## Background
A university campus needs a small driverless passenger bus, powered by batteries and the sun, to carry visitors and staff round its private roads. Stops are short, and riders board from either side. The campus workshop, whose trade is welding and sheet metal, will build ten a year. It has two fabricators and one electrician, and no forming tool for a single piece may cost more than €800.

## Goals
- Seat six, in two groups who can talk and share papers. Carry 1,020 kg in all, since visits get crowded.
- Reach 25 km/h on the level. Climb 5% laden without a time limit, and 15% on short ramps.
- Cover 40 km on one charge.
- Gain at least 1.75 kWh at its stand on a clear midwinter day. The sun then stands about 40° high on one side of the stand, and the day is worth four hours of full sun.
- Follow a mapped route unaided and notice an obstacle 15 m away, ahead or behind.
- Stop laden within 12 m from top speed, and stay parked laden on 15%.
- Let every seated rider reach an emergency stop.

## Constraints
- Electric drive of 72 V and 10 kW rated, which the site's staff are trained to service.
- At most 5.1 m long, 1.8 m wide and 3.0 m high, for the shelter and gates.
- At most 2.8 t laden, for a bridge on the route.
- Turning circle of 12 m at most between kerbs.
- At least 120 mm of ground clearance over speed humps, and no step higher than 300 mm.
- Outdoor use at 0 to 45 °C, with rain and hand washing.
- Charging from the stand's 230 V, 16 A socket.
- Parts and material for one bus at or below €16,000.

# The design

I start with the weights, because the bridge and the tyres depend on them. I allow 1,500 kg for the empty bus, so it weighs 2,520 kg laden. With the centre of mass 67 mm behind the middle of a 2,520 mm wheelbase, a rear wheel bears 2,520 × 1,327 / 2,520 / 2 = 664 kg. If riders crowd aft, I estimate 750 kg. A 145 R12 C tyre of load index 86 carries 530 kg, so I take 155/70 R12 C tyres and wheels, both rated 900 kg.

## Batteries at the ends, riders between

The pack can lie under the floor or at the ends. Under the floor it competes with axles and cross members, and 50 kg blocks must be lifted from below. I put three batteries in a bay at each end, which loads both axles and leaves an open saloon between, with side openings 2,320 mm long. Two rows of three bought coach seats face each other over a table. Rows that all face forward would seat six too, but nobody could share papers. Riders who stand can hold on to two 30 mm aluminium bars under the ceiling. One who hangs on the middle of a bar with 700 N bends it with 700 N × 1.11 m / 4 = 194 N m, which makes 73 MPa.

Cost settles the chemistry. Six sealed lead-acid batteries of 12 V and 170 Ah give 72 V and 12.2 kWh. Lithium would save weight that the bridge limit doesn't ask me to save, at well over twice the price.

The frame is a ladder of S355 box section, sawn, drilled in jigs and welded. Its main rails are 60 × 80 × 4. The riders alone, spread over the wheelbase, bend both rails with 10 kN × 2.52 m / 8 = 3.15 kN m. Through a bolt hole, one rail's section modulus is about 16 cm³, so it sees some 97 MPa. Bumps and fatigue at the welded sleeves still have to be worked out. The cage above is mostly 40 × 40 × 2 tube in S235.

Flat skins, brackets and gussets are laser cut, which needs no tools. The nose and tail are curved one way only, so they can be rolled. The few shells with depth (fascia, ceiling pads, seat covers) are vacuum formed over cheap tools. Armrests are laser sintered, without any. Floors are 15 mm plywood.

## A low floor over rigid axles

Leaf springs locate the axles without extra links. I pass them under the axles: above, the 40 mm stack and its seat would lift the floor by nearly 50 mm. The floor then stands at 455 mm and the running boards at 270 mm. The lowest points are the U-bolt ends, 141 mm above the road.

Each spring gives 200 N/mm and carries 10 kN. A full load sinks the bus by about 255 kg × 9.81 / 200 = 13 mm. Rubber stops touch after 28 mm, and the axle may rise 50 mm.

## Ten kilowatts through two pairs of gears

Hub motors would need two controllers and add weight to the wheels. One 72 V motor on the rear axle is cheaper. It gives 32 N m rated and 85 N m peak, and turns at up to 4,400 rpm, so the wheels need about 15:1. In one stage, a 20-tooth pinion of module 2 would want a gear some 590 mm across, larger than the tyre. Two spur stages, 20:77 and 18:69, give 14.76:1 in a milled aluminium case.

Rated torque at the wheels is 448 N m after losses, or 1,716 N at the 261 mm tyre radius. Less 330 N of rolling drag, that climbs 1,386 / 24,700 = 5.6%. The peak of 1,190 N m climbs 17%, within the differential's 1,800 N m. The small final pinion then carries 14.5 kN at its teeth, about 590 MPa at the root over 32 mm of face, so the gears are case-hardened 16MnCr5. A rear wheel bearing of 25.5 kN, loaded with 7.0 kN, should last about 80,000 km fully laden.

## Steering and stopping with nobody aboard to help

A worm gear motor sits directly on the steering pinion. I estimate that it needs 82 N m at rest, and 117 N m with the brakes held, against 100 rated and 130 peak. The rack moves 64 mm each way. Limit switches cut the drive before the steering arms meet their stops.

The brake actuator pulls with 750 N on a 4:1 lever, and the 19 mm master cylinder then makes 3,000 N / 284 mm² = 10.6 MPa. One circuit serves the front discs and one the rear drums. A spring-applied brake of 80 N m on the motor parks the bus: 80 × 14.76 / 0.261 = 4.5 kN at the road, enough for 18%.

Ultrasonic sensors see only 5 m, so each end also has two infrared ones of 20 m. A narrow obstacle could stand between their beams, so a laser scanner sits between them. Its segments join without gaps over 45°, which at 15 m is 2 × 15 m × tan 22.5° = 12.4 m. Its light is 3° high and leaves at 560 mm, so at 15 m it reaches down to about 170 mm above the road. Four stop buttons hang from the ceiling, two over each row. Each opens the traction contactor and applies both brakes.

## Modules that lean toward the sun

Two 270 W modules take up most of the roof's length. Flat, under a 40° sun and with a quarter lost on the way, they gain 540 W × 4 h × 0.75 × 0.64 = 1.04 kWh. The 195 W of cells on the sunny side add 0.45 kWh, and the total misses the target. Tilted by 40° the modules gain 1.59 kWh, and the total is 2.04 kWh.

So each module lies on a cradle, pinned to a post, with a self-locking actuator. Holding the level module takes about 25 kg × 9.81 × 345 / 456 = 186 N of its 1,500 N. Wind on the tilted module comes on top and isn't worked out yet. At full tilt the cradles' low ends still clear the roof, by some 43 mm at the rear module and 90 mm at the front one.

## Looms, building and service

The 72 V cables run through grommets on the left of the cross members. The 12 V supply, the data leads and the rear brake pipe run on the right. Slack loops lead to the axles. The front brake hoses stand in an 80 mm loop between beam and knuckle, so that they can follow the steering.

The frame and cage are welded first, and the seats for pins are reamed after welding. Axles are built on the bench and lifted in. Then come floors, bulkheads, electrics and batteries, then seats, skins, and last the modules. Each bulkhead carries units on its face, so it is bolted at the foot and tied to the pillars at its top corners. For battery work, the deck above a bay loses two screws, slides 45 mm from under its keepers and lifts out. The tail hatch and nose fascia unplug.

## Against the brief

- **Six seats in two groups, 1,020 kg:** not met for extra riders. The six seats are there, and the tyres have 900 kg for an estimated 750 kg. Headroom is only 1.4 m, so extra riders must stoop. I must ask the buyer whether to raise the roof by the 0.29 m that the height limit leaves. The grab rails steady them, but they could still fall out of the open sides, so each opening needs a gate that must be shut before the bus can drive. I still have to work out how a gate spans 2,320 mm and moves clear of the running board, how riders get out after an emergency stop, and how its switches join the stop circuit.
- **25 km/h:** met, 29 km/h by gearing; rolling drag takes 330 N × 6.9 m/s = 2.3 kW of the 10 kW.
- **5% and 15% climbs:** 15% met by calculation, 17%. 5% is open: it takes 1,565 N of the rated 1,716 N, on estimated weight and drag, which have to be measured.
- **40 km:** to be tested. Rolling drag alone takes 330 N × 40 km = 3.7 kWh of the pack's 12.2; air drag, stops and losses come on top.
- **1.75 kWh of sun:** to be tested, 2.04 kWh calculated. The modules lean to the right only, so the bus must park with that side to the sun.
- **Mapped route:** to be tested. Positioning, a computer and a road camera are provided.
- **Obstacle at 15 m:** to be tested. The laser scanners are rated for 25 m outdoors, and at 15 m they cover 12.4 m across, where the bus takes 1.6 m. Sun, rain, dark clothes and the foot of a ramp have to be tried. At that distance they miss what lies lower than about 170 mm. A lower sensor must be added at each end for that.
- **Stop in 12 m:** to be tested. At an estimated 5.6 m/s² after 0.5 s of delay, it takes 9.8 m.
- **Parked on 15%:** met, 18%.
- **Stop within reach:** to be tried by small riders in the middle seats, 0.33 m to the side. The buttons hang 1.42 m above the floor over both rows.
- **72 V, 10 kW:** met, 6 × 12 V, and 32 N m at 2,980 rpm.
- **Size:** met, 4.64 m long of 5.1, 1.60 m wide of 1.8, and 2.71 m high of 3.0 at full tilt.
- **2.8 t laden:** to be weighed. The 2.52 t rests on an allowance, and the gates will use up some of the 0.28 t left.
- **Turning circle:** met, about 10.8 m of 12.
- **Clearance:** to be tested laden. It is 141 mm before the tyres flatten under load, and they may do so by 21 mm at most.
- **Steps:** met, 270 mm of 300 to the running board and 188 mm on over the sill.
- **Weather:** to be tested. Exposed units are sealed and the bays are ventilated.
- **230 V, 16 A socket:** to be checked: the charger may draw 230 V × 16 A = 3.7 kW at most. A pilot switch prevents driving while plugged in.
- **€16,000:** not costed. Lead-acid batteries, one motor, bought seats and laser-cut parts serve it. The two laser scanners count toward it, and so will the gates and the lower sensors.
- **Forming tools under €800:** not costed. Only shallow vacuum-formed shells and the windscreen need a form.
- **Ten a year:** not shown. The workshop's hours, like both costs, have to be worked out before release.

If the 12 V supply fails completely, the spring brake alone would take about 18 m to stop the bus. Someone could be run down in that distance, so the brake actuator has a small battery of its own. A timed relay in the battery's case switches it in for 5 s when the supply fails or is switched off, and stopping takes about 2 s. At 25 A that draws 25 × 5 / 3,600 = 0.035 Ah of its 5 Ah. The computer lets the bus set off only with that battery charged.

Some weak spots stay open. Steering with the brakes held uses 90% of the motor's peak, by an estimate that has to be measured. There is no anti-roll bar, so the lean in bends has to be worked out. The acrylic windscreen will scratch in front of the road camera, and needs a hard coat. The front laser scanner stands about 47 mm ahead of the bumper, so a knock may hit it first; it needs a guard.

To the buyer: the model that follows doesn't have the gates or the lower sensors. They hold up its release, since without them people could be hurt.

design.py (build123d, millimetres) builds the pieces and their assembly, and ends with product, the parts list, where each made piece names the folder of its shop programs. Part 1 of 6:

FILE: design.py
"""Autonomous solar passenger bus. X forward, Y left, Z up; the origin lies on the ground amid the wheels."""
import math
from collections import defaultdict
from functools import cache
from typing import NamedTuple

from build123d import *


# ---------------------------------------------------------------- main sizes
WHEELBASE, TRACK = 2520, 1240
TYRE_R, TYRE_W = 261, 157  # 155/70 R12 C, since a 145 R12 C is not made for the laden wheel load
AXLE_X = WHEELBASE / 2
TAIL_X, NOSE_X, SIDE_Y, ROOF_Z = -2352, 2170, 665, 1948  # outer faces of the cage
FRAME_Z, FLOOR_T = 440, 15
FLOOR_Z = FRAME_Z + FLOOR_T
SALOON_X = -20  # middle of the side openings
OPENING = 2320
TAIL_R = 260
BROW_R, BROW_ANGLE, BROW_FLAT, NOSE_R = 330, 52, 80, 1300
SCREEN_ANGLE = 30.5  # how much of the nose's curve is glazed
ARCH_R, ARCH_Z, ARCH_T, ARCH_END = 325, 335, 2, 8
SKIN_T, SIDE_SKIN_T, LINING_T, BORDER, TRIM_T, TRIM_W = 1.5, 2, 2, 25, 3, 70
RIVET_HOLE, RIM_GAP = 5, 0.1  # the gap lies under the trimmed rim of a formed shell
RIVET_NUT_HOLE, TAPE_T = 7, 2  # the glazing tape lets acrylic grow and shrink on steel
EDGE_BREAK = 0.3  # the chamfer on cut edges that a hand meets

# Stock sections: width, height, wall, corner radius
RAIL = (60, 80, 4, 8)
SILL = (60, 60, 3, 6)
CROSS = (40, 60, 3, 6)
CAGE = (40, 40, 2, 4)
WAIST = (40, 40, 3, 6)
LIGHT = (30, 30, 2, 4)
POST = (50, 50, 3, 6)
FLARE = (35, 50, 2, 6)
GUTTER = (55, 25, 2, 8)
BUMPER = (80, 25, 2, 8)
M8_SLEEVE, M10_SLEEVE = (9, 16), (11, 20)  # bore and seat of a welded sleeve that keeps a screw from crushing a tube
STEP_RIM, TAIL_STRIP, SILL_BEAD = (4, 35), (20, 6), (14, 6)
TRIM_BEAD, SKIN_RIVET_IN = (15, 3), 32  # the rivets stand this far inside the hoop's outline

# Ladder frame
RAIL_Y = 340
RAIL_IN, RAIL_OUT = RAIL_Y - RAIL[0] / 2, RAIL_Y + RAIL[0] / 2
RAIL_Z, SILL_Z = FRAME_Z - RAIL[1] / 2, FRAME_Z - SILL[1] / 2
SKIRT_Z = FRAME_Z - SILL[1]
INNER_Y = SIDE_Y - CAGE[0]
SEAT_LEG_U, SEAT_BOLT_U, TABLE_BOLT_U = 790, 100, 45  # u runs from the saloon's middle toward a seat's back
END_CROSS_X = 1790
CROSS_XS = (-END_CROSS_X, SALOON_X - SEAT_LEG_U, SALOON_X, SALOON_X + SEAT_LEG_U, END_CROSS_X)
LOOM_YS, LOOM_HOLE = (-220, -180, 180, 220), 25  # signals on the right, power on the left
OUTER_LEG_Y = 550
BULKHEAD_X, BULKHEAD_T, BULKHEAD_LIP, DECK_Z, DECK_T = 1310, 3, 40, 1040, 12
BULKHEAD_BOLT_X = BULKHEAD_X + 25
STAY_Y, STAY_Z, STAY_W, STAY_T = 633, 990, 60, 3  # a stay ties each top corner of a bulkhead to its pillar
STAY_SCREW_Y, STAY_TOE, STAY_HOLE, STAY_WASHER_T = 602, 20, 13, 2  # the wide hole takes up the welded cage's scatter
TRAY_XS = (-1980, 1860)
SEAT_BOLT_XS = [SALOON_X + s * (SEAT_LEG_U + k * SEAT_BOLT_U) for s in (-1, 1) for k in (-1, 1)]
TABLE_BOLT_XS = [SALOON_X + s * TABLE_BOLT_U for s in (-1, 1)]
RAIL_HOLE_XS = [*SEAT_BOLT_XS, *TABLE_BOLT_XS, -BULKHEAD_BOLT_X, BULKHEAD_BOLT_X, *TRAY_XS]
FLOOR_Y = INNER_Y - 3
DROP_X, DROP_Y, DROP, SEAL_T, SEAL_LAP = 1420, 205, (70, 140), 3, 20  # where the looms pass through the floor, and the rubber that closes it
WELL, WELL_XS = (340, 220), (-1120, 1000)  # openings in the floor, into which the gear case and the steering motor rise
FLOOR_HATCH, FLOOR_HATCH_SCREWS = (370, 280, 2), [(x, y) for x in (-150, 0, 150) for y in (-127, 127)]

# Steps
STEP_Z, STEP_T, STEP_IN = 270, 3, 635
BOARD_X, BOARD_L, BOARD_OUT, BOARD_R, BOARD_PITCH = 50, 1810, 800, 70, 780
END_STEP_XS, END_STEP_L, END_STEP_OUT, END_STEP_R, END_STEP_PITCH = (-1915, 1820), 430, 775, 110, 330
HANGER_XS = [BOARD_X + k * BOARD_PITCH for k in (-1, 0, 1)] + [x + k * END_STEP_PITCH / 2 for x in END_STEP_XS for k in (-1, 1)]
BOARD_RIVET_XS, END_STEP_RIVET_XS, STEP_BRACE_ANGLE = [320 * k - 800 for k in range(6)], (-80, 80), 30

# Tail, nose and sides
WINDOW = (1180, 1120, 1640)  # width, lower and upper edge
HATCH = (840, 510, 1010)
TAIL_LAMP_Y, TAIL_LAMP_ZS = 510, (950, 795, 645)
TAIL_STRIP_ZS = (480, 1035, 1095, 1665)
SONAR_YS, INFRARED_YS, SCANNER_YS, SENSOR_Z = (-360, -120, 120, 360), (-240, 240), (0,), 560
FASCIA, FASCIA_Z, FASCIA_BRIM, FASCIA_DEPTH, FASCIA_T = (1300, 350), 637, 25, 25, 3
HEADLAMP_Y, HEADLAMP_Z = 470, 680
MARKER_Y, MARKER_ANGLE = 560, 5
CORNER_X, CORNER_Z = 1520, 1800  # the notch in the front side skin
CELL_H, CELL_COLUMNS, FIELD_T = 135, 10, 3
UPPER_FIELD_Z, LOWER_FIELD_Z = 1240, 1105  # the edges of the bare strip between the two fields
FIELD_LEAD_X = -1400
GUTTER_XS = (-1140, 1075)
CEILING, CEILING_T, CEILING_XS, CEILING_PAD_YS = (930, 1200), 3, (-720, 212, 1144), (-450, -205, 205, 450)
CABIN_CAMERA_X = -100
GLAND_XS, ANTENNA_X = (-1715, 985), 1480
STUD_HOLE = 12.5  # lamps and sensors have a hollow M12 stud

# Roof modules
MODULE = (1600, 960, 35)
MODULE_XS, MODULE_TILTS, PIVOT_Y, PIVOT_ZS = (-1190, 500), (32, 37), 330, (2504, 2551)
MAX_TILT = 40
PIVOT_V, PIVOT_N = 345, 55  # from the module's middle up the slope, and below its frame
CRADLE_ARM_X, CRADLE_BAR_V, MODULE_BOLT_V = 400, -430, 462
HEAD_L, HEAD_D = 160, 32
FOOT, FOOT_T, FOOT_BOLT, FOOT_Y = (180, 220), 8, (45, 90), 310
TILT_FOOT = (255, ROOF_Z + 47)  # the actuator's rear eye
TILT_CLOSED, BRAKE_CLOSED, BRAKE_STROKE = 505, 205, 100
EYE_GAP, LUG_T = 21, 5
POST_BOW_X, BOW_XS = 85, (-2078, -625, -254, 900, 1571)  # a pair of bows carries each post

# Seats and table
SEAT_W, SEAT_YS = 392, (-396, 0, 396)
BEAM_US, BEAM_Z, BEAM_Y = (710, 870), 690, 595
LEG_T, LEG_WEB, LEG_BEND = 4, 30, 6  # the web's outer face stands this far from the bolts
BRACE_U, BRACE_T = BEAM_US[1] + 14, 3  # clear of the seat screws
SHIELD_Y, SHIELD_GAP, SHIELD_DEPTH, SHIELD_T = 605, 0.7, 35, 3
SHIELD_SCREWS, DISH_SCREW, DISH_DEPTH = ((745, 720), (970, 718)), (795, 784), 6
ARM_PIVOT, BUTTON, SHIELD_WASHER_T = (1004, 975), (842, 784), 1.6
ARM_DOWEL = (-45, 2)  # from the armrest's screw; it carries the hand's load
ARM_RECESS = 2.5
TABLE, TABLE_Z, TABLE_LEG, TABLE_FOOT_T = (430, 900, 22), 1000, (30, 2), 5
TABLE_SCREWS = [(x, y) for x in (-60, 60) for y in (-35, 35)]

# Suspension, in an axle's own frame: x points to the spring's fixed eye
EYE_X, EYE_HEIGHT, EYE_R = 450, 280, 25  # the height is above the road
EYE_Z = EYE_HEIGHT - TYRE_R
LEAF_W, LEAF_T, LEAF_ENDS, LEAF_FLAT, LEAF_TOP = 50, 10, (450, 370, 270, 170), 70, -43
LEAF_BOTTOM = LEAF_TOP - LEAF_T * len(LEAF_ENDS)
AXLE_D, AXLE_WALL = 70, 6
U_BOLT_D, U_BOLT_Y, U_BOLT_R, CLAMP_T = 12, 42, 41, 15
HANGER_T, SHACKLE_GAP, BOSS_L = 6, 70.4, 70
SHACKLE_L = RAIL_Z - TYRE_R - EYE_Z
DAMPER_Y, DAMPER_LOW, DAMPER_TOP, DAMPER_EYE = 261, (-90, -62), (-330, RAIL_Z - TYRE_R), 26
DAMPER_L = math.dist(DAMPER_LOW, DAMPER_TOP)
DAMPER_LUG_Y, DAMPER_LUG_T, DAMPER_LUG_SEAT, BOSS_SEAT = 288, 8, 16, 25
SWING = 6.35  # 50 up or down at the axle, which then stands 14 under the rail
BUFFER_Y, BUFFER_D, BUFFER_H, BUFFER_GAP = 413, 50, 45, 28  # the rubber takes the last 22 of the travel
BUFFER_W, BUFFER_T, BUFFER_GUSSET_X, BUFFER_GUSSET_H = 100, 10, 22, 42

# Wheel ends, measured outward from the tyre's middle
STUD_R, HUB_FLANGE, HUB_FACE, WHEEL_FACE = 50, 17, 29, 35
BEAD_R, RIM_W, RIM_FLANGE_R, RIM_T = 152.4, 114.3, 168, 3  # rim 4.50 B x 12
KINGPIN_Y, INCLINATION, CASTER = 520, 13, 4  # on the road: 40 of scrub radius, 18 of trail
FORK_T, KNUCKLE_FLAT, CHEEK_OUT, THRUST_T = 20, 33.25, 31.5, 1.5
KINGPIN = KINGPIN_Y - TRACK / 2
BEAM_CAP, CAP_T, CAP_GAP = (80, 126), 15, 52  # its face stands this far from the kingpin
BEAM_END = KINGPIN_Y - (CAP_GAP + CAP_T) / math.cos(math.radians(INCLINATION))
INNER_CONE, OUTER_CONE = -39, 42.25  # the backs of the hub bearings' inner rings
BARREL_FACE, CALIPER_PLATE_T, CALIPER_BOLTS = -63, 10, ((-95, -43), (-95, 43))
PISTON_X, PISTON_BOSS_R, PISTON_BACK = -100, 27, -70
HOSE_FOOT, HOSE_LOOP = (-75, 395), 80  # where a caliper's hose leaves the beam, and how high it rises
SPLIT_PIN_Z, SPLIT_PIN_D = 64, 4
SPINDLE_ROOT, SPINDLE_FILLET = (17.5, INNER_CONE), 1.5  # the corner behind the inner hub bearing, and the radius that a 30207 takes
BACKPLATE, BACKPLATE_BOLT_R = -30, 52

# Final drive: two spur stages, 14.76 : 1
MOTOR_TEETH, FIRST_TEETH, FIRST_MODULE = 20, 77, 2
LAY_TEETH, FINAL_TEETH, FINAL_MODULE = 18, 69, 2.5
BACKLASH = 0.16
LAY_X = FINAL_MODULE * (LAY_TEETH + FINAL_TEETH) / 2
MOTOR_X = LAY_X + FIRST_MODULE * (MOTOR_TEETH + FIRST_TEETH) / 2
CASE_R, CASE_END, CASE_CORNER = 92, MOTOR_X + 82, 16  # the gears' room
CASE_DEPTH, CASE_H, CASE_FLANGE, CASE_WALL, CASE_RIM = 60, 86, 14, 8, 25
OIL_PLUGS, BREATHER_AT, SEALING_T = [(MOTOR_X, 30), (60, 84)], (60, -80), 1.5  # level and drain; y points down
CASE_SEAT, END_PLAY = CASE_DEPTH + 15, 0.4  # the play lies behind the bearings in the left case
TUBE_BOLT_R, TUBE_FLANGE_T, TUBE_SPIGOT_L, RING_BOLT_R, MOTOR_BOLT_R = 58, 14, 15, 58, 100
DIFFERENTIAL_SEAT, LAYSHAFT_SEAT, SEAL_SEAT, MOTOR_HOLE = 67.98, 52, 47, 48
TUBE_RECESS, MOTOR_RECESS, MOTOR_FLANGE = (70, 3), (114.3, 4), (180, 14)
SEAT_RELIEF = 10  # behind a bearing, so that only its outer ring bears
MOTOR_KEYWAY, LAY_KEYWAY, LAY_KEYSEAT = (6, 12.3), (8, 18.3), (8, 11)  # DIN 6885: width, and how far its floor lies from the axis
LAY_TEETH_SPAN, FINAL_W, FIRST_SPAN, PINION_SPAN = (-34, 2), 32, (-58, -36), (-59, -17)

# Steering, in the front axle's frame
RACK_X, RACK_D, RACK_END, RACK_GAPS = 130, 24.95, 192, 27
RACK_NECK, RACK_THREAD = (21, 8), (12, 22)  # diameter and length, at each end: for the bellows' small collar, and for the inner joint's stud
STRIKER_T, BALL_STAND, BALL_STUD_L = 3, 20, 18  # the inner joint's ball stands so far from its stud's shoulder
RACK_EYE = RACK_END + STRIKER_T + BALL_STAND
STEER_MODULE, STEER_TEETH, STEER_TEETH_SPAN, STEER_TURN, STEER_KEYSEAT, STEER_KEY_SPAN = 2, 18, (-12, 12), 203, (6, 6.5), (50, 113)
RACK_PITCH_LINE = 10.5
PINION_X = RACK_X + RACK_PITCH_LINE + STEER_MODULE * STEER_TEETH / 2
RACK_TRAVEL = math.radians(STEER_TURN) * STEER_MODULE * STEER_TEETH / 2
ARM_BALL, ARM_EDGE, ARM_T, BALL_Z, BALL_W, LOCK, OUTER_LOCK = (125, 490), 501.4, 12, 22, 16, 36.1, 29.8
TIE_L = math.dist((*ARM_BALL, BALL_Z), (RACK_X, RACK_EYE, 0))
RACK_BOX = (RACK_X - 25, RACK_X + 60, 80, 35)  # from x, to x, half width, half height
RACK_BOX_SCREWS = [(x, y) for x in (RACK_X - 14, RACK_X + 17, RACK_X + 48) for y in (-62, 62)]
PINION_BORES, BUSH_SEAT, BELLOWS_SEAT, RACK_BORE = ((46.98, 14), (42, 55), (39.98, 67), (34, 70)), (28, 25), (36, 12), 26  # diameters and depths
STEER_PLATE_T, STEER_PLATE_Y = 8, 110
STEER_PLATE_TOP = AXLE_D / 2 + STEER_PLATE_T
GEARMOTOR_FOOT, GEARMOTOR_SCREWS, GEARMOTOR_H = (160, 80, 14), [(x, y) for x in (-68, 68) for y in (-28, 28)], 80
WORM_AT, GEARMOTOR_END = (50, 44), 255  # the worm's axis, across and up from the foot
SWITCH_Y, SWITCH_SCREW_X, ENCODER_SCREW_Y, PLUNGER_Z = 95, 24, 28, STEER_PLATE_TOP + 11
SWITCH_STROKE, SWITCH_PRESSED = 5, 3  # it trips at 1.8; the striker presses it so far at full lock

# Brake actuator, in its base plate's frame
BRAKE_AT, BRAKE_BASE, BRAKE_BOLTS = (1650, 480), (360, 130, 10), [(x, y) for x in (20, 340) for y in (-48, 48)]
LEVER_PIVOT, LEVER_L, PUSH_L, LEVER_LEAN, MASTER_X, MASTER_PLATE_T = (285, 30), 200, 50, 14, 225, 10
LEVER_TOP, LEVER_PUSH = [(LEVER_PIVOT[0] + n * math.sin(math.radians(LEVER_LEAN)), LEVER_PIVOT[1] + n * math.cos(math.radians(LEVER_LEAN))) for n in (LEVER_L, PUSH_L)]
BRAKE_EYE = (LEVER_TOP[0] - BRAKE_CLOSED - BRAKE_STROKE + 1, LEVER_TOP[1])

# Electrics
BATTERY, BATTERY_GAP, BATTERY_PAD, BATTERY_POST_X, TRAY_T = (483, 170, 240), 5, (470, 22), 205, 2  # foam strips fill the gaps
BATTERY_YS = [k * (BATTERY[1] + BATTERY_GAP) for k in (-1, 0, 1)]
BACKUP, BACKUP_AT, STRAP_T, STRAP_PAD_T, STRAP_BOLT = (197, 165, 170), (1950, -490), 2, 4, 122
UNITS = {  # on the bulkheads: which one, places (across, up), width, height, depth
    "Motor controller": (0, [(190, 590)], 240, 170, 80),
    "Contactor": (0, [(-40, 590)], 60, 90, 70),
    "Rear bay fan": (0, [(-158, 590)], 100, 100, 38),
    "Main fuse": (0, [(-285, 590)], 80, 45, 45),
    "Solar tracker": (0, [(u, 930) for u in (-440, -220, 0, 220, 440)], 140, 120, 55),
    "Charger": (0, [(-370, 760)], 260, 130, 75),
    "Fuse box": (0, [(0, 760)], 220, 80, 45),
    "Converter": (0, [(370, 760)], 180, 110, 60),
    "Control box": (1, [(0, 860)], 320, 220, 70),
    "Tray fuse": (1, [(370, 800)], 80, 45, 45),
    "Backup fuse box": (1, [(0, 545)], 160, 70, 45),
    "Steering driver": (1, [(-220, 590)], 130, 100, 45),
    "Actuator driver": (1, [(220, 590)], 150, 100, 45),
    "Backup relay": (1, [(-270, 810)], 80, 50, 45),
    "Stop relay": (1, [(-270, 930)], 70, 100, 60),
    "Drive relay": (1, [(-270, 720), (250, 720)], 60, 50, 45),
    "Brake relay": (1, [(380, 720)], 80, 50, 45),
    "Front bay fan": (1, [(-480, 750)], 100, 100, 38),
    "Brake battery": (1, [(480, 895)], 150, 110, 80),
}
TAB, TAB_T = 10, 3  # how far a unit's screws stand from its case, and its feet's thickness
PCB, PCB_AT, PCB_HOLES, PCB_Z = (190, 140, 1.6), (-50, -10), [(x, y) for x in (-90, -30, 30, 90) for y in (-65, 65)], 14
PLUGS = ["supply", "stop relay", "drive", "tail", "lamps", "nose", "steering", "feedback", "actuators"]
PLUG_XS, PLUG_Y, COMPUTER_PLUG = [-80 + 20 * k for k in range(len(PLUGS))], -52, (80, 25)
STOP_U, STOP_Y, STOP_DEPTH, STOP_REACH, STOP_BRACKET_T, BUTTON_HOLE = 660, sum(CEILING_PAD_YS[2:]) / 2, 24, 35, 3, 22.5  # in the ceiling, over the outer seats
STOP_XS = [SALOON_X - STOP_U, SALOON_X + STOP_U]
GRAB_U, GRAB_REACH, GRAB_T, GRAB_D, GRAB_DROP = 555, 30, 8, 30, 58  # the grab rails hang in line with the stop buttons
GRAB_SEAT, GRAB_SUNK = 5, 11  # how deep the spacers and the screws' heads lie in a rail
GRAB_XS = [SALOON_X - GRAB_U, SALOON_X + GRAB_U]
ISOLATOR_AT, ISOLATOR_BODY, ISOLATOR_POSTS = (-510, 540), (70, 60), [(x, y) for y in (-18, 18) for x in (-18, 18)]
ISOLATOR_AUXILIARY = (-29, 0)  # the terminal of its auxiliary contact
FAN_R, FAN_SLOT = 44, 7
VENT, VENT_XS, VENT_YS = (280, 11), (-2050, 1900), (300, 325, 350, 375)
DECK_SCREW_Y, DECK_LEAD, DECK_SLIDE, KEEPER_L = 450, (1400, 585), 45, 40  # a deck slides out from under its keepers
SOCKET_Y, SOCKET_SCREW_Y, EARTH_Y = 480, 45, 460
MAINS_LEAD, PILOT_LEAD = (TAIL_X + 150, SOCKET_Y), (TAIL_X + 190, SOCKET_Y + 20)

UP, DOWN, FORE, AFT, LEFT, RIGHT = (0, 0, 1), (0, 0, -1), (1, 0, 0), (-1, 0, 0), (0, 1, 0), (0, -1, 0)
SIDES = (-1, 1)
STANDING = (Align.CENTER, Align.CENTER, Align.MIN)
HANGING = (Align.CENTER, Align.CENTER, Align.MAX)


# ---------------------------------------------------------------- drawing aids
def at(x, y, z, axis=UP, across=None):
    """A place whose z points along axis and whose x points across."""
    return Plane((x, y, z), x_dir=across or (LEFT if abs(axis[0]) > 0.99 else FORE), z_dir=axis).location


def polar(r, angle, centre=(0, 0)):
    return centre[0] + r * math.cos(math.radians(angle)), centre[1] + r * math.sin(math.radians(angle))


def circle_of(r, count, first=0, centre=(0, 0)):
    return [polar(r, first + 360 * k / count, centre) for k in range(count)]


def outline(*corners):
    """A face through corners (x, y); (x, y, r) is rounded."""
    points, rounds = [Vector(c[0], c[1]) for c in corners], []
    for k, (p, corner) in enumerate(zip(points, corners)):
        if len(corner) < 3:
            rounds.append((p, None, p))
            continue
        a, b = (points[k - 1] - p).normalized(), (points[(k + 1) % len(points)] - p).normalized()
        half = math.acos(a.dot(b)) / 2
        back = corner[2] / math.tan(half)
        rounds.append((p + a * back, p + (a + b).normalized() * (corner[2] / math.sin(half) - corner[2]), p + b * back))
    edges = []
    for (start, middle, end), (following, _, _) in zip(rounds, rounds[1:] + rounds[:1]):
        if middle is not None:
            edges.append(Edge.make_three_point_arc(start, middle, end))
        if (following - end).length > 1e-6:
            edges.append(Edge.make_line(end, following))
    return face_up(edges)


def face_up(edges):
    face = Face(Wire(edges))
    return face if face.normal_at().Z > 0 else -face


def chamfered(profile):
    """A turned profile's points (r, z); (r, z, c) is chamfered by c."""
    points = []
    for k, corner in enumerate(profile):
        if len(corner) < 3:
            points.append(corner)
            continue
        for other in (profile[k - 1], profile[(k + 1) % len(profile)]):
            share = corner[2] / math.dist(corner[:2], other[:2])
            points.append(tuple(a + (b - a) * share for a, b in zip(corner[:2], other[:2])))
    return points


def turned(profile):
    with BuildPart() as piece:
        revolve(Plane.XZ * outline(*chamfered(profile)), Axis.Z)
    return piece.part


def ring(bore, d, length, chamfer=0):
    edge = (chamfer,) if chamfer else ()
    return [(bore / 2, 0, *edge), (d / 2, 0, *edge), (d / 2, length, *edge), (bore / 2, length, *edge)]


def threaded_end(d, pitch, shoulder, tip, land=0):
    """Profile points from a shoulder, over a washer's land and through the relief, to the tip of a thread."""
    way, root = math.copysign(1, tip - shoulder), d / 2 - 0.75 * pitch
    start = shoulder + way * land
    relief = start + way * math.ceil(1.6 * pitch)
    return [(d / 2, shoulder), (d / 2, start)] * bool(land) + [(root, start), (root, relief), (d / 2, relief), (d / 2, tip, 1.2), (0, tip)]


def trace(start, heading, moves, offset=0):
    """Edges of a path of lengths and (radius, angle to the left), moved to its left by offset."""
    p, edges = polar(offset, heading + 90, start), []
    for move in moves:
        if isinstance(move, tuple):
            side = math.copysign(1, move[1])
            r = move[0] - side * offset
            centre = polar(r, heading + 90 * side, p)
            middle, end = [polar(r, heading - 90 * side + move[1] * f, centre) for f in (0.5, 1)]
            edges.append(Edge.make_three_point_arc(p, middle, end))
            heading += move[1]
        else:
            end = polar(move, heading, p)
            edges.append(Edge.make_line(p, end))
        p = end
    return edges


def path_end(start, heading, moves, offset=0):
    return tuple(trace(start, heading, moves, offset)[-1] @ 1)[:2]


def band(start, heading, moves, inner, outer):
    """The section of a bent sheet, between two offsets of its path."""
    a, b = trace(start, heading, moves, inner), trace(start, heading, moves, outer)
    return face_up([*a, Edge.make_line(a[-1] @ 1, b[-1] @ 1), *b[::-1], Edge.make_line(b[0] @ 0, a[0] @ 0)])


def box_section(w, h, wall=0, r=0):
    with BuildSketch() as section:
        if wall:
            RectangleRounded(w, h, r)
            RectangleRounded(w - 2 * wall, h - 2 * wall, r - wall, mode=Mode.SUBTRACT)
        else:
            Rectangle(w, h)
    return section.sketch


def sawn(section, start, end, mitres=(0, 0), holes=(), edge_break=0):
    """Stock along z. A mitre moves the cut along z by its tangent times x. Holes: (place, diameter)."""
    spare = 40 * any(mitres)
    with BuildPart() as piece:
        extrude(Pos(0, 0, start - spare) * section, end - start + 2 * spare, dir=UP)
        for z, mitre, keep in zip((start, end), mitres, (Keep.TOP, Keep.BOTTOM)) if spare else ():
            split(bisect_by=Plane((0, 0, z), z_dir=(-math.tan(math.radians(mitre)), 0, 1)), keep=keep)
        if edge_break:
            chamfer(piece.edges().filter_by(Axis.Z, reverse=True), edge_break)
        for place, d in holes:
            with Locations(place):
                Cylinder(d / 2, 120, mode=Mode.SUBTRACT)
    return piece.part


def bent(section, start, heading, moves, offset=0):
    """Stock bent in the XY plane; the section's x lies in that plane."""
    edges = trace(start, heading, moves, offset)
    with BuildPart() as piece:
        sweep(Plane(edges[0] @ 0, x_dir=(*polar(1, heading + 90), 0), z_dir=edges[0] % 0) * section, Wire(edges))
    return piece.part


def plate(t, shape, *holes, less=()):
    """A flat piece on the XY plane. Holes: (diameter, places)."""
    with BuildPart() as piece:
        with BuildSketch():
            add(shape)
            for cut_out in less:
                add(cut_out, mode=Mode.SUBTRACT)
            for d, places in holes:
                with Locations(*places):
                    Circle(d / 2, mode=Mode.SUBTRACT)
        extrude(amount=t)
    return piece.part


def long_edges(sheet, t):
    """Both edges of a sheet's outline and of its large openings."""
    sides = [face for face in sheet.faces() if face.area > t * face.outer_wire().length]
    rims = [edge for face in sides for wire in face.wires() if wire.length > 100 for edge in wire.edges()]
    return [edge for edge in rims if rims.count(edge) == 1]


def deburred(sheet, t, edge_break):
    """With no edge break, it is the sheet as the laser leaves it."""
    with BuildPart() as piece:
        add(sheet)
        if edge_break:
            chamfer(long_edges(piece.part, t), edge_break)
    return piece.part


def rectangle(x0, y0, x1, y1, r=0):
    return outline(*[(x, y, r) if r else (x, y) for x, y in ((x0, y0), (x1, y0), (x1, y1), (x0, y1))])


def centred(w, h, r=0):
    return rectangle(-w / 2, -h / 2, w / 2, h / 2, r)


def disc(r, centre=(0, 0)):
    return Pos(*centre) * Face(Wire.make_circle(r))


def link(a, ra, b, rb):
    """The face that two circles span."""
    way = math.degrees(math.atan2(b[1] - a[1], b[0] - a[0]))
    open_by = math.degrees(math.acos((ra - rb) / math.dist(a, b)))
    back = [polar(ra, way + k, a) for k in (open_by, 180, -open_by)]
    front = [polar(rb, way + k, b) for k in (-open_by, 0, open_by)]
    return face_up([Edge.make_three_point_arc(*back), Edge.make_line(back[2], front[0]), Edge.make_three_point_arc(*front), Edge.make_line(front[2], back[0])])


def drilled(shape, *holes):
    """Holes (diameter, depth, places), each sunk along its place's -z."""
    with BuildPart() as piece:
        add(shape)
        for d, depth, places in holes:
            with Locations(*places):
                Cylinder(d / 2, depth, align=HANGING, mode=Mode.SUBTRACT)
    return piece.part


def on_level(z, points, axis=UP):
    return [at(x, y, z, axis) for x, y in points]


def inset(corners, by):
    """A counter-clockwise outline of rounded corners, moved inward."""
    points, moved = [Vector(c[0], c[1]) for c in corners], []
    for k, (p, corner) in enumerate(zip(points, corners)):
        a, b = (p - points[k - 1]).normalized(), (points[(k + 1) % len(points)] - p).normalized()
        shift = Vector(-a.Y - b.Y, a.X + b.X) * (by / (1 + a.dot(b)))
        moved.append((p.X + shift.X, p.Y + shift.Y, corner[2] - math.copysign(by, a.cross(b).Z)))
    return moved


def raised(corners, height, edge, draft):
    with BuildPart() as pad:
        extrude(outline(*corners), height, taper=draft)
        fillet(pad.edges().group_by(Axis.Z)[-1], edge)
    return pad.part


def hollow_of(corners, depth, t, edge, draft):
    return raised(inset(corners, t), depth - t, edge - t, draft)


def formed(corners, depth, t, edge, draft):
    """An open shell drawn over a raised tool: corners counter-clockwise, all rounded."""
    with BuildPart() as shell:
        add(raised(corners, depth, edge, draft))
        add(hollow_of(corners, depth, t, edge, draft), mode=Mode.SUBTRACT)
    return shell.part


def gear_outline(module, teeth):
    """Involute teeth of 20 degrees; one tooth points along +x."""
    pitch = module * teeth / 2
    base, root, tip = pitch * math.cos(math.radians(20)), pitch - 1.25 * module, pitch + module
    involute = lambda r: math.degrees(math.tan(math.acos(base / r)) - math.acos(base / r))
    half = lambda r: 90 / teeth - math.degrees(BACKLASH / 2 / pitch) + involute(pitch) - involute(max(r, base))
    low, edges = max(base, root), []
    for k in range(teeth):
        middle = 360 * k / teeth
        flank = lambda side, radii: [polar(r, middle + side * half(r)) for r in radii]
        rising, falling = flank(-1, (low, (low + tip) / 2, tip)), flank(1, (tip, (low + tip) / 2, low))
        edges += [Edge.make_line(*flank(-1, (root, low)))] if low > root else []
        edges += [Edge.make_three_point_arc(*rising), Edge.make_three_point_arc(rising[2], polar(tip, middle), falling[0]), Edge.make_three_point_arc(*falling)]
        edges += [Edge.make_line(*flank(1, (low, root)))] if low > root else []
        edges.append(Edge.make_line(polar(root, middle + half(root)), polar(root, middle + 360 / teeth - half(root))))
    return face_up(edges)


def toothed(profile, module, teeth, span):
    with BuildPart() as gear:
        add(turned([(min(r, module * (teeth / 2 - 1.5)), *rest) if span[0] <= rest[0] <= span[1] else (r, *rest) for r, *rest in profile]))
        extrude(Pos(0, 0, span[0]) * (gear_outline(module, teeth) - disc(module * (teeth / 2 - 1.5))), span[1] - span[0], dir=UP)
    return gear.part


def keyway(shape, width, to):
    with BuildPart() as hub:
        add(shape)
        with Locations((to / 2, 0, 0)):
            Box(to, width, 400, mode=Mode.SUBTRACT)
    return hub.part


def keyseat(shape, width, floor, start, end):
    with BuildPart() as shaft:
        add(shape)
        with BuildSketch(Plane.YZ.offset(floor)):
            with Locations((0, (start + end) / 2)):
                SlotOverall(end - start, width, rotation=90)
        extrude(amount=width, mode=Mode.SUBTRACT)
    return shaft.part


# ---------------------------------------------------------------- standard parts
HEXAGON = {6: (10, 4, 7), 8: (13, 5.3, 9.2), 10: (16, 6.4, 11.4), 12: (18, 7.5, 14.4), 16: (24, 10, 19.6), 20: (30, 12.5, 22)}  # across flats, bolt head, lock nut
PITCH = {3: 0.5, 5: 0.8, 6: 1, 8: 1.25, 10: 1.5, 12: 1.75, 16: 2}


def hexagon(d, height):
    with BuildPart() as head:
        with BuildSketch():
            RegularPolygon(HEXAGON[d][0] / 2, 6, major_radius=False)
        extrude(amount=height)
    return head.part


def hex_bolt(d, length):
    with BuildPart() as bolt:
        add(hexagon(d, HEXAGON[d][1]))
        Cylinder(d / 2, length, align=HANGING)
    return bolt.part


def nut(d, height):
    return drilled(hexagon(d, height), (d, height, [Pos(0, 0, height)]))


def lock_nut(d):
    flats, _, height = HEXAGON[d]
    with BuildPart() as piece:
        add(hexagon(d, 0.74 * height))
        Cylinder(0.46 * flats, height, align=STANDING)
        Cylinder(d / 2, height, align=STANDING, mode=Mode.SUBTRACT)
    return piece.part


def socket_screw(d, length, head_d, head_h, dome=0):
    with BuildPart() as screw:
        add(turned([(0, -length), (d / 2, -length), (d / 2, 0), (head_d / 2, 0), (head_d / 2, head_h, dome or 0.08 * d), (0, head_h)]))
        with BuildSketch(Plane.XY.offset(head_h)):
            RegularPolygon(0.3 * d, 6, major_radius=False)
        extrude(amount=-head_h / 2, mode=Mode.SUBTRACT)
    return screw.part


def cap_screw(d, length):
    return socket_screw(d, length, {5: 8.5, 6: 10, 8: 13, 10: 16}[d], d)


def button_screw(d, length):
    return socket_screw(d, length, {5: 9.5, 6: 10.5, 10: 17.5}[d], 0.55 * d, 0.38 * d)


def ball_ring(bore, d, width, outer):
    """One ring of a sealed ball bearing; the outer one carries balls and seals."""
    split_r = bore / 2 + 0.16 * (d - bore)
    seal_r = d / 2 - 0.13 * (d - bore)
    race = lambda r: [(r - sunk * 0.05 * (d - bore), share * width) for sunk, share in ((0, 0.3), (1, 0.42), (1, 0.58), (0, 0.7))]
    if outer:
        return turned([(split_r + 0.05, 0.4), (seal_r, 0.4), (seal_r, 0), (d / 2, 0, 0.5), (d / 2, width, 0.5), (seal_r, width), (seal_r, width - 0.4), (split_r + 0.05, width - 0.4), *race(split_r + 0.05)[::-1]])
    return turned([(bore / 2, 0, 0.5), (split_r, 0), *race(split_r), (split_r, width), (bore / 2, width, 0.5)])


def taper_ring(bore, d, total, cup, outer, corner=1):
    """One ring of a taper roller bearing; the inner ring's back lies on z = 0."""
    race = lambda z: d / 2 - 0.09 * (d - bore) - (z - total + cup) * 0.25
    if outer:
        return turned([(race(total - cup) + 0.04, total - cup), (d / 2, total - cup), (d / 2, total, 1), (race(total) + 0.04, total)])
    rib, front = bore / 2 + 0.22 * (d - bore), total - 1.25
    return turned([(bore / 2, 0, corner), (rib, 0), (rib, total - cup), (race(total - cup), total - cup), (race(front), front), (bore / 2, front)])


def lip_seal(shaft, d, width):
    return turned([(shaft / 2, 1), (shaft / 2 + 2, 0), (d / 2, 0), (d / 2, width), (d / 2 - 2, width), (d / 2 - 2, 2.5), (shaft / 2 + 3, 2.5), (shaft / 2 + 2, width - 2), (shaft / 2, width - 2)])


def cable_bush(hole, bore, length):
    """Pushed into its hole as far as its flange."""
    return turned([(bore / 2, 2, 0.8), (hole / 2 + 2.5, 2, 0.8), (hole / 2 + 2.5, 0), (hole / 2, 0), (hole / 2, -length, 0.8), (bore / 2, -length)])


def parallel_key(width, height, length):
    with BuildPart() as key:
        with BuildSketch(Plane.YZ):
            SlotOverall(length, width, rotation=90)
        extrude(amount=height)
    return key.part


# ---------------------------------------------------------------- ladder frame and cage
HOUSING_R = ARCH_R + ARCH_T
SILL_MITRE = math.degrees(math.asin((SILL_Z - ARCH_Z) / HOUSING_R))
SILL_GAP = math.sqrt(HOUSING_R ** 2 - (SILL_Z - ARCH_Z) ** 2)  # from an axle to the ends of the sills
PILLAR_XS = [SALOON_X + s * (OPENING + CAGE[0]) / 2 for s in SIDES]
BROW_X = NOSE_X - path_end((0, 0), 0, [(BROW_R, -BROW_ANGLE), BROW_FLAT, (NOSE_R, BROW_ANGLE - 90)])[0]
BROW = [(BROW_R, -BROW_ANGLE), BROW_FLAT, (NOSE_R, BROW_ANGLE - 90)]
CHIN_Z = path_end((BROW_X, ROOF_Z), 0, BROW)[1]  # where the nose turns upright
SCREEN_TOP = path_end((BROW_X, ROOF_Z), 0, [BROW[0], BROW_FLAT / 2])
SCREEN = [BROW_FLAT / 2, (NOSE_R, -SCREEN_ANGLE)]
SCREEN_FOOT = path_end(SCREEN_TOP, -BROW_ANGLE, SCREEN)
TAIL_HOOP = ((TAIL_X, FRAME_Z), 90, [ROOF_Z - TAIL_R - FRAME_Z, (TAIL_R, -90), PILLAR_XS[0] - TAIL_X - TAIL_R])
NOSE_HOOP = ((PILLAR_XS[1], ROOF_Z), 0, [BROW_X - PILLAR_XS[1], *BROW, CHIN_Z - FRAME_Z])
FLARE_PATH = (polar(ARCH_R, ARCH_END), 90 + ARCH_END, [(ARCH_R, 180 - 2 * ARCH_END)])
HOUSING_FOOT = 15  # straight at both ends, for the rolls
HOUSING_ANGLE = 10
HOUSING_PATH = (polar(HOUSING_FOOT, HOUSING_ANGLE - 90, polar(ARCH_R, HOUSING_ANGLE)), 90 + HOUSING_ANGLE, [HOUSING_FOOT, (ARCH_R, 180 - 2 * HOUSING_ANGLE), HOUSING_FOOT])


def on_arch(x, r):
    """Height and slope of a wheel arch of radius r, at x."""
    off = x - math.copysign(AXLE_X, x)
    return ARCH_Z + math.sqrt(r * r - off * off), -math.degrees(math.asin(off / r))


RAIL_SLEEVE, OUTRIGGER_SLEEVE, BAR_SLEEVE, CRADLE_SLEEVE, SEAT_SLEEVE = [
    ring(bore, seat - 0.1, tube[1], 0.3) for (bore, seat), tube in ((M10_SLEEVE, RAIL), (M10_SLEEVE, CROSS), (M10_SLEEVE, LIGHT), (M8_SLEEVE, LIGHT), (M8_SLEEVE, CAGE))]


def make_rail_sleeve():
    return turned(RAIL_SLEEVE)


def make_outrigger_sleeve():
    return turned(OUTRIGGER_SLEEVE)


def make_main_rail(edge_break=EDGE_BREAK):
    bolts = [(at(0, 0, x, LEFT), M10_SLEEVE[1]) for x in RAIL_HOLE_XS]
    bosses = [(at(0, 0, s * (AXLE_X + x), FORE), BOSS_SEAT) for s in SIDES for x in (EYE_X, -DAMPER_TOP[0])]
    return sawn(box_section(*RAIL), TAIL_X + SILL[0], NOSE_X - SILL[0], holes=bolts + bosses, edge_break=edge_break)


def make_cross_member():
    return sawn(box_section(*CROSS), -RAIL_IN, RAIL_IN, holes=[(at(0, 0, y, FORE), LOOM_HOLE) for y in LOOM_YS])


def make_loom_grommet():
    return cable_bush(LOOM_HOLE, 20, CROSS[0] + 3)


def make_outrigger():
    return sawn(box_section(*CROSS), RAIL_OUT, SIDE_Y - SILL[0], holes=[(at(0, 0, OUTER_LEG_Y, LEFT), M10_SLEEVE[1])])


def make_end_beam(edge_break=EDGE_BREAK):
    return sawn(box_section(*SILL), -SIDE_Y, SIDE_Y, holes=[(at(0, SILL[1], SOCKET_Y + s * SOCKET_SCREW_Y, LEFT), RIVET_NUT_HOLE) for s in SIDES], edge_break=edge_break)


def sill_rivets(start, end):
    count = round((end - start) / 330)
    return [start + 80 + k * (end - start - 160) / count for k in range(count + 1)]


SILL_SPANS = {"middle": (SILL_GAP - AXLE_X, AXLE_X - SILL_GAP), "rear": (AXLE_X + SILL_GAP, -TAIL_X - SILL[0]), "front": (AXLE_X + SILL_GAP, NOSE_X - SILL[0])}
SILL_MITRES = {"middle": (-SILL_MITRE, SILL_MITRE), "rear": (-SILL_MITRE, 0), "front": (-SILL_MITRE, 0)}


def sill(which):
    """x is up. The rivet holes pass through both walls, so that one piece serves both sides."""
    return sawn(box_section(*SILL), *SILL_SPANS[which], SILL_MITRES[which], [(at(0, 0, z, LEFT), RIVET_HOLE) for z in sill_rivets(*SILL_SPANS[which])])


def make_middle_sill():
    return sill("middle")


def make_rear_sill():
    return sill("rear")


def make_front_sill():
    return sill("front")


def make_wheel_housing(edge_break=EDGE_BREAK):
    with BuildPart() as housing:
        extrude(band(*HOUSING_PATH, -ARCH_T, 0), SIDE_Y - RAIL_OUT - ARCH_T)
    return deburred(housing.part, ARCH_T, edge_break)


def make_housing_wall():
    """The bump stop's bracket reaches the rail through its notch."""
    notch = rectangle(-BUFFER_W / 2 - 8, 0, BUFFER_W / 2 + 8, FRAME_Z - 5 - ARCH_Z, 5)
    return plate(ARCH_T, disc(HOUSING_R), less=[rectangle(-400, -400, 400, SKIRT_Z - ARCH_Z), notch])


def make_arch_flare():
    return bent(box_section(*FLARE), *FLARE_PATH, FLARE[0] / 2)


def make_tail_hoop():
    return bent(box_section(*CAGE), *TAIL_HOOP, -CAGE[0] / 2)


NOSE_CENTRE = (NOSE_X - NOSE_R, CHIN_Z)
SKIN_RIVETS = [(1370, ROOF_Z - SKIN_RIVET_IN), *[polar(NOSE_R - SKIN_RIVET_IN, angle, NOSE_CENTRE) for angle in (37, 18)], *[(NOSE_X - SKIN_RIVET_IN, z) for z in (940, 520)]]


def make_nose_hoop():
    return drilled(bent(box_section(*CAGE), *NOSE_HOOP, -CAGE[0] / 2), (RIVET_HOLE, CAGE[1], on_level(CAGE[1] / 2, SKIN_RIVETS)))


def make_cant_rail():
    return sawn(box_section(*CAGE), *PILLAR_XS)


PILLAR_RIVET_ZS = [760 + 270 * k for k in range(5)]
PILLAR_TRIM_XS = [SALOON_X + s * (OPENING + TRIM_W) / 2 for s in SIDES]


def pillar(x):
    foot, slope = on_arch(x, HOUSING_R)
    return sawn(box_section(*CAGE), foot, ROOF_Z - CAGE[1], (slope, 0), [(at(0, 0, z, LEFT), RIVET_HOLE) for z in PILLAR_RIVET_ZS])


def make_rear_pillar():
    return pillar(PILLAR_XS[0])


def make_front_pillar():
    return pillar(PILLAR_XS[1])


def make_roof_bow():
    return sawn(box_section(*CAGE), -INNER_Y, INNER_Y)


def make_waist_rail():
    return sawn(box_section(*WAIST), -INNER_Y, INNER_Y)


def make_deck_keeper():
    return sawn(box_section(*LIGHT), INNER_Y - KEEPER_L, INNER_Y)


def make_stop_bracket():  # it carries a blow on the stop button to a roof bow
    return plate(STOP_BRACKET_T, outline((-STOP_REACH, -45), (28, -28, 15), (28, 28, 15), (-STOP_REACH, 45)), (BUTTON_HOLE, [(0, 0)]))


def make_grab_bracket():  # tapped M8
    return plate(GRAB_T, outline((-GRAB_REACH, -40), (16, -18, 12), (16, 18, 12), (-GRAB_REACH, 40)), (8, [(0, 0)]))


def make_grab_spacer():  # it passes through the ceiling panel, so that the screw doesn't squeeze plastic
    return turned(ring(9, 22, GRAB_DROP, 0.5))


def make_grab_rail():
    """Its y is up: the spacers stand in its top, the screws' heads in its underside."""
    half_l, r = GRAB_U + 20, GRAB_D / 2
    tops, undersides = [[at(0, s * r, x, (0, s, 0)) for x in (-GRAB_U, GRAB_U)] for s in (1, -1)]
    return drilled(turned([(0, -half_l), (r, -half_l, 2), (r, half_l, 2), (0, half_l)]), (9, GRAB_D, tops), (22.2, GRAB_SEAT, tops), (14, GRAB_SUNK, undersides))


def nose_side(margin, start_x, bottom):
    """The side view of the nose, inset from the hoop's outer face."""
    edges = trace((start_x, ROOF_Z), 0, [BROW_X - start_x, *BROW, CHIN_Z - bottom], -margin)
    corner = (start_x, bottom, 0)
    return face_up([*edges, Edge.make_line(edges[-1] @ 1, corner), Edge.make_line(corner, edges[0] @ 0)])


def tail_side(margin, end_x, bottom):
    return outline((TAIL_X + margin, bottom), (end_x, bottom), (end_x, ROOF_Z - margin), (TAIL_X + margin, ROOF_Z - margin, TAIL_R - margin))


def make_corner_gusset():
    return plate(ARCH_T, nose_side(CAGE[0], CORNER_X - 30, FRAME_Z), less=[rectangle(0, 0, NOSE_X, CORNER_Z - 30)])


FOOT_BOLTS = [(sx * FOOT_BOLT[0], sy * FOOT_BOLT[1]) for sx in SIDES for sy in SIDES]


def make_post_pad():
    return plate(10, centred(2 * POST_BOW_X - CAGE[0], FOOT[1]), (10, FOOT_BOLTS))


# ---------------------------------------------------------------- steps
def step_rim_path(length, out, r):
    side = out - STEP_IN - r
    return (length / 2, 0), 90, [side, (r, 90), length - 2 * r, (r, 90), side]


BOARD_RIM = step_rim_path(BOARD_L, BOARD_OUT, BOARD_R)
END_STEP_RIM = step_rim_path(END_STEP_L, END_STEP_OUT, END_STEP_R)
STEP_UNDER = STEP_Z - STEP_T


def tread(length, out, r, edge_break):
    return deburred(plate(STEP_T, outline((-length / 2, 0), (length / 2, 0), (length / 2, out - STEP_IN, r), (-length / 2, out - STEP_IN, r))), STEP_T, edge_break)


def make_running_board(edge_break=EDGE_BREAK):
    return tread(BOARD_L, BOARD_OUT, BOARD_R, edge_break)


def make_end_step(edge_break=EDGE_BREAK):
    return tread(END_STEP_L, END_STEP_OUT, END_STEP_R, edge_break)


BOARD_RIVETS, END_STEP_RIVETS = [[at(x, out - STEP_IN, 0, LEFT) for x in xs] for xs, out in ((BOARD_RIVET_XS, BOARD_OUT), (END_STEP_RIVET_XS, END_STEP_OUT))]


def step_rim(path, rivets):  # the bright edging that its rivets hold is drawn as one with it
    return drilled(bent(box_section(*STEP_RIM), *path, STEP_RIM[0] / 2), (RIVET_HOLE, STEP_RIM[0], rivets))


def make_running_board_rim():
    return step_rim(BOARD_RIM, BOARD_RIVETS)


def make_end_step_rim():
    return step_rim(END_STEP_RIM, END_STEP_RIVETS)


def make_step_hanger():
    return sawn(box_section(*LIGHT), STEP_UNDER - LIGHT[1], SKIRT_Z)


def make_step_bearer():  # under the running board's inner edge
    return sawn(box_section(*LIGHT), (LIGHT[0] - BOARD_PITCH) / 2, (BOARD_PITCH - LIGHT[0]) / 2)


def make_step_arm():
    return sawn(box_section(*LIGHT), 0, 95)


def make_end_step_bearer():
    return sawn(box_section(*LIGHT), (LIGHT[0] - END_STEP_PITCH) / 2, (END_STEP_PITCH - LIGHT[0]) / 2)

def make_step_brace():
    """From a rear step up to the main rail; x is up."""
    return sawn(box_section(*LIGHT), 0, (STEP_IN - LIGHT[0] - RAIL_OUT) / math.cos(math.radians(STEP_BRACE_ANGLE)), (STEP_BRACE_ANGLE, STEP_BRACE_ANGLE))


# ---------------------------------------------------------------- floor, bulkheads and decks
def floor_panel(x0, x1, half, holes=(), less=()):
    bolts = [(x, s * RAIL_Y) for x in RAIL_HOLE_XS if x0 < x < x1 for s in SIDES]
    legs = [rectangle(x - 6.5, s * OUTER_LEG_Y - 6.5, x + 6.5, s * OUTER_LEG_Y + 6.5, 6) for x in (x0, x1) if x in CROSS_XS[1::2] for s in SIDES]
    return plate(FLOOR_T, rectangle(x0, -half, x1, half), (12, bolts), *holes, less=[*less, *legs])


def arch_floor(x0, x1, s):
    arches = [rectangle(s * AXLE_X - 312, min(k * (RAIL_OUT - 2), k * 800), s * AXLE_X + 312, max(k * (RAIL_OUT - 2), k * 800), 6) for k in SIDES]
    looms = [Pos(s * DROP_X, k * DROP_Y) * centred(*DROP, 20) for k in SIDES]
    well_x = WELL_XS[s > 0]
    holes = [(3, [(well_x + x, y) for x, y in FLOOR_HATCH_SCREWS])] + [(9, [p for p in FLOOR_BOLTS if x0 < p[0] < x1])] * (s > 0)
    return floor_panel(x0, x1, FLOOR_Y, holes, [*arches, *looms, Pos(well_x, 0) * centred(*WELL, 20)])


def make_floor_hatch():  # bedded on sealant
    return plate(FLOOR_HATCH[2], centred(*FLOOR_HATCH[:2], 15), (4.5, FLOOR_HATCH_SCREWS))


FLOOR_BOLTS = [(BRAKE_AT[0] + x, BRAKE_AT[1] + y) for x, y in BRAKE_BOLTS] + [(BACKUP_AT[0] + s * STRAP_BOLT, BACKUP_AT[1]) for s in SIDES]


def make_saloon_floor():
    return floor_panel(SALOON_X, CROSS_XS[3], SIDE_Y)


def make_rear_arch_floor():
    return arch_floor(CROSS_XS[0], CROSS_XS[1], -1)


def make_front_arch_floor():
    return arch_floor(CROSS_XS[3], CROSS_XS[4], 1)


def make_tail_floor():
    return floor_panel(TAIL_X + 2, CROSS_XS[0], FLOOR_Y, [(20, [MAINS_LEAD]), (STUD_HOLE, [PILOT_LEAD])])


def make_nose_floor():
    return floor_panel(CROSS_XS[4], NOSE_X - 2, FLOOR_Y, [(9, [p for p in FLOOR_BOLTS if p[0] > CROSS_XS[4]])])


def loom_seal(k):
    """It closes a bay's two slots in the floor, and grips each cable and pipe in a hole of its own."""
    above = FLOOR_Z + 2 * SEAL_T
    crossing = lambda a, b: tuple(a[i] + (b[i] - a[i]) * (FLOOR_Z + SEAL_T / 2 - a[2]) / (b[2] - a[2]) for i in (0, 1))
    passes = [(lead["d"], [crossing(a, b)]) for lead in harness() for (_, a, _), (_, b, _) in zip(lead["through"], lead["through"][1:])
              if (a[2] - above) * (b[2] - above) < 0 and abs(a[0] - k * DROP_X) < DROP[0] / 2]
    return plate(SEAL_T, Pos(k * DROP_X, 0) * centred(DROP[0] + 2 * SEAL_LAP, 2 * DROP_Y + DROP[1] + 2 * SEAL_LAP, 20), *passes)


def make_rear_loom_seal():
    return loom_seal(-1)


def make_front_loom_seal():
    return loom_seal(1)


def make_mains_grommet():
    return cable_bush(20, 9, FLOOR_T)


def unit_screws(name):
    _, _, w, h, _ = UNITS[name]
    return [(s * (w / 2 + TAB), v) for s in SIDES for v in ((-h / 2 + 20, h / 2 - 20) if w > 230 else (0,))]


def bulkhead_screws(which):
    return [(u + x, v + y) for name, (wall, places, *_) in UNITS.items() if wall == which for u, v in places for x, y in unit_screws(name)]


BULKHEAD_BEND = 5


def bulkhead(which):
    """Across along x, up along y; its lips point along +z, into the bay."""
    r, lip = BULKHEAD_BEND + BULKHEAD_T, BULKHEAD_LIP - BULKHEAD_BEND - BULKHEAD_T
    section = band((FLOOR_Z, BULKHEAD_LIP - BULKHEAD_T), -90, [lip, (r, 90), DECK_Z - FLOOR_Z - 2 * r, (r, 90), lip], 0, BULKHEAD_T)
    notch_y = RAIL_OUT - 4
    with BuildPart() as wall:
        extrude(Plane.YZ * section, FLOOR_Y, both=True)
        for s in SIDES:
            extrude(rectangle(min(s * notch_y, s * 800), 0, max(s * notch_y, s * 800), ARCH_Z + HOUSING_R + 3, 10), 60, both=True, mode=Mode.SUBTRACT)
        with BuildSketch(Pos(*UNITS[("Rear bay fan", "Front bay fan")[which]][1][0])):  # the fan's grille
            for v in range(-35, 36, 10):
                with Locations((0, v)):
                    SlotOverall(2 * round(math.sqrt(FAN_R ** 2 - v ** 2)), FAN_SLOT)
        extrude(amount=BULKHEAD_T, both=True, mode=Mode.SUBTRACT)
    feet = [at(s * RAIL_Y, FLOOR_Z + BULKHEAD_T, BULKHEAD_BOLT_X - BULKHEAD_X - BULKHEAD_T, LEFT) for s in SIDES]
    pilots = [at(s * DECK_SCREW_Y, DECK_Z, BULKHEAD_BOLT_X - BULKHEAD_X - BULKHEAD_T, LEFT) for s in SIDES]
    stays = on_level(0, [(s * STAY_SCREW_Y, STAY_Z) for s in SIDES])
    return drilled(wall.part, (11, BULKHEAD_T, feet), (9, BULKHEAD_T, stays), (RIVET_NUT_HOLE, BULKHEAD_T, pilots + on_level(0, bulkhead_screws(which))))


def bulkhead_stay(which):
    """Its screw is the origin; x points outward, z into the bay. Its long leg passes beside the bulkhead, to the pillar."""
    reach = BULKHEAD_X + BULKHEAD_T - abs(PILLAR_XS[which]) - CAGE[0] / 2
    section = band((-STAY_TOE, 0), 0, [STAY_TOE + STAY_Y - STAY_SCREW_Y - BULKHEAD_BEND, (BULKHEAD_BEND, -90), reach - BULKHEAD_BEND], 0, STAY_T)
    with BuildPart() as stay:
        extrude(Plane.XZ * section, STAY_W / 2, both=True)
    return drilled(stay.part, (STAY_HOLE, STAY_T, [Pos(0, 0, STAY_T)]))


def rivet_nut(grip):  # as set, without its small countersunk head
    r = RIVET_NUT_HOLE / 2
    return turned([(2.5, 0), (r, 0), (r, -grip), (r + 1.25, -grip), (r + 1.25, -grip - 1.5), (r, -grip - 2), (r, -grip - 9), (2.5, -grip - 9)])


def make_rivet_nut():
    return rivet_nut(BULKHEAD_T)


def make_skin_rivet_nut():
    return rivet_nut(SKIN_T)


def make_rear_bulkhead():
    return bulkhead(0)


def make_front_bulkhead():
    return bulkhead(1)


def make_rear_bulkhead_stay():
    return bulkhead_stay(0)


def make_front_bulkhead_stay():
    return bulkhead_stay(1)


WAIST_XS = (TAIL_X + CAGE[0] / 2, NOSE_X - CAGE[0] / 2 - 3)
DECK_SCREWS = [[(k * BULKHEAD_BOLT_X, s * DECK_SCREW_Y) for s in SIDES] for k in SIDES]
CAMERA_X = 1990


def deck_openings(k):
    """Vents, and notches that are open to the edge, so that a deck slides and lifts out with the looms in place."""
    notches = [Pos(k * (DECK_LEAD[0] + DECK_SLIDE / 2), s * SIDE_Y) * centred(40 + DECK_SLIDE, 2 * (SIDE_Y - DECK_LEAD[1] + 20), 20) for s in SIDES]
    vents = [link((VENT_XS[k > 0] - VENT[0] / 2, s * y), VENT[1] / 2, (VENT_XS[k > 0] + VENT[0] / 2, s * y), VENT[1] / 2) for s in SIDES for y in VENT_YS]
    return notches + vents


def make_rear_deck():
    return plate(DECK_T, rectangle(TAIL_X + 3, -FLOOR_Y, -BULKHEAD_X, FLOOR_Y, 5), (6, DECK_SCREWS[0]), less=deck_openings(-1))


def make_front_deck():
    return plate(DECK_T, rectangle(BULKHEAD_X, -FLOOR_Y, NOSE_X - 8, FLOOR_Y, 5), (6, DECK_SCREWS[1]), (STUD_HOLE, [(CAMERA_X, 0)]), less=deck_openings(1))


# ---------------------------------------------------------------- skins, glass and trims
SKIN_Y = SIDE_Y - 6
TAIL_CAP = ((TAIL_X, ROOF_Z - TAIL_R - 30), 90, [30, (TAIL_R, -90), 10])
NOSE_CAP = ((BROW_X - 10, ROOF_Z), 0, [10, BROW[0], BROW_FLAT / 2])
NOSE_SKIN = (SCREEN_FOOT, -BROW_ANGLE - SCREEN_ANGLE, [(NOSE_R, BROW_ANGLE + SCREEN_ANGLE - 90), CHIN_Z - SKIRT_Z - BUMPER[0] - 1])
TAIL_LEAD = (TAIL_X + TAIL_R + 80, 560)
HATCH_SCREWS = [(y, z) for y in (15 - HATCH[0] / 2, 0, HATCH[0] / 2 - 15) for z in (HATCH[1] + 15, HATCH[2] - 15)]
FASCIA_SCREWS = [(y, FASCIA_Z + s * (FASCIA[1] / 2 - 11)) for y in (-560, 0, 560) for s in SIDES]
SENSOR_PLACES = [(y, SENSOR_Z) for y in SONAR_YS + INFRARED_YS + SCANNER_YS]
MARKERS = [at(x, s * MARKER_Y, z, (math.cos(math.radians(MARKER_ANGLE)), 0, math.sin(math.radians(MARKER_ANGLE))), LEFT)
           for x, z in [polar(NOSE_R + SKIN_T, MARKER_ANGLE, NOSE_CENTRE)] for s in SIDES]


def across_body(path, t, over=0):
    """A sheet rolled to the hoops' outline."""
    with BuildPart() as skin:
        extrude(Plane.XZ * band(*path, over, over + t), SKIN_Y, both=True)
    return skin.part


def make_roof_skin(edge_break=EDGE_BREAK):
    bolts = [(x + dx, FOOT_Y + dy) for x in MODULE_XS for dx, dy in FOOT_BOLTS]
    skin = plate(SKIN_T, rectangle(TAIL_X + TAIL_R + 10, -SKIN_Y, BROW_X - 10, SKIN_Y), (11, bolts), (STUD_HOLE, [(ANTENNA_X, 0), TAIL_LEAD]), (LOOM_HOLE, [(x, 0) for x in GLAND_XS]))
    return deburred(skin, SKIN_T, edge_break)


def make_roof_grommet():
    return cable_bush(LOOM_HOLE, 20, 6)


def make_lead_grommet():
    return cable_bush(STUD_HOLE, 5, 6)


def make_tail_cap(edge_break=EDGE_BREAK):
    return deburred(across_body(TAIL_CAP, SKIN_T), SKIN_T, edge_break)


def make_nose_cap(edge_break=EDGE_BREAK):
    return deburred(across_body(NOSE_CAP, SKIN_T), SKIN_T, edge_break)


def make_windscreen():
    return across_body((SCREEN_TOP, -BROW_ANGLE, SCREEN), 5, TAPE_T)
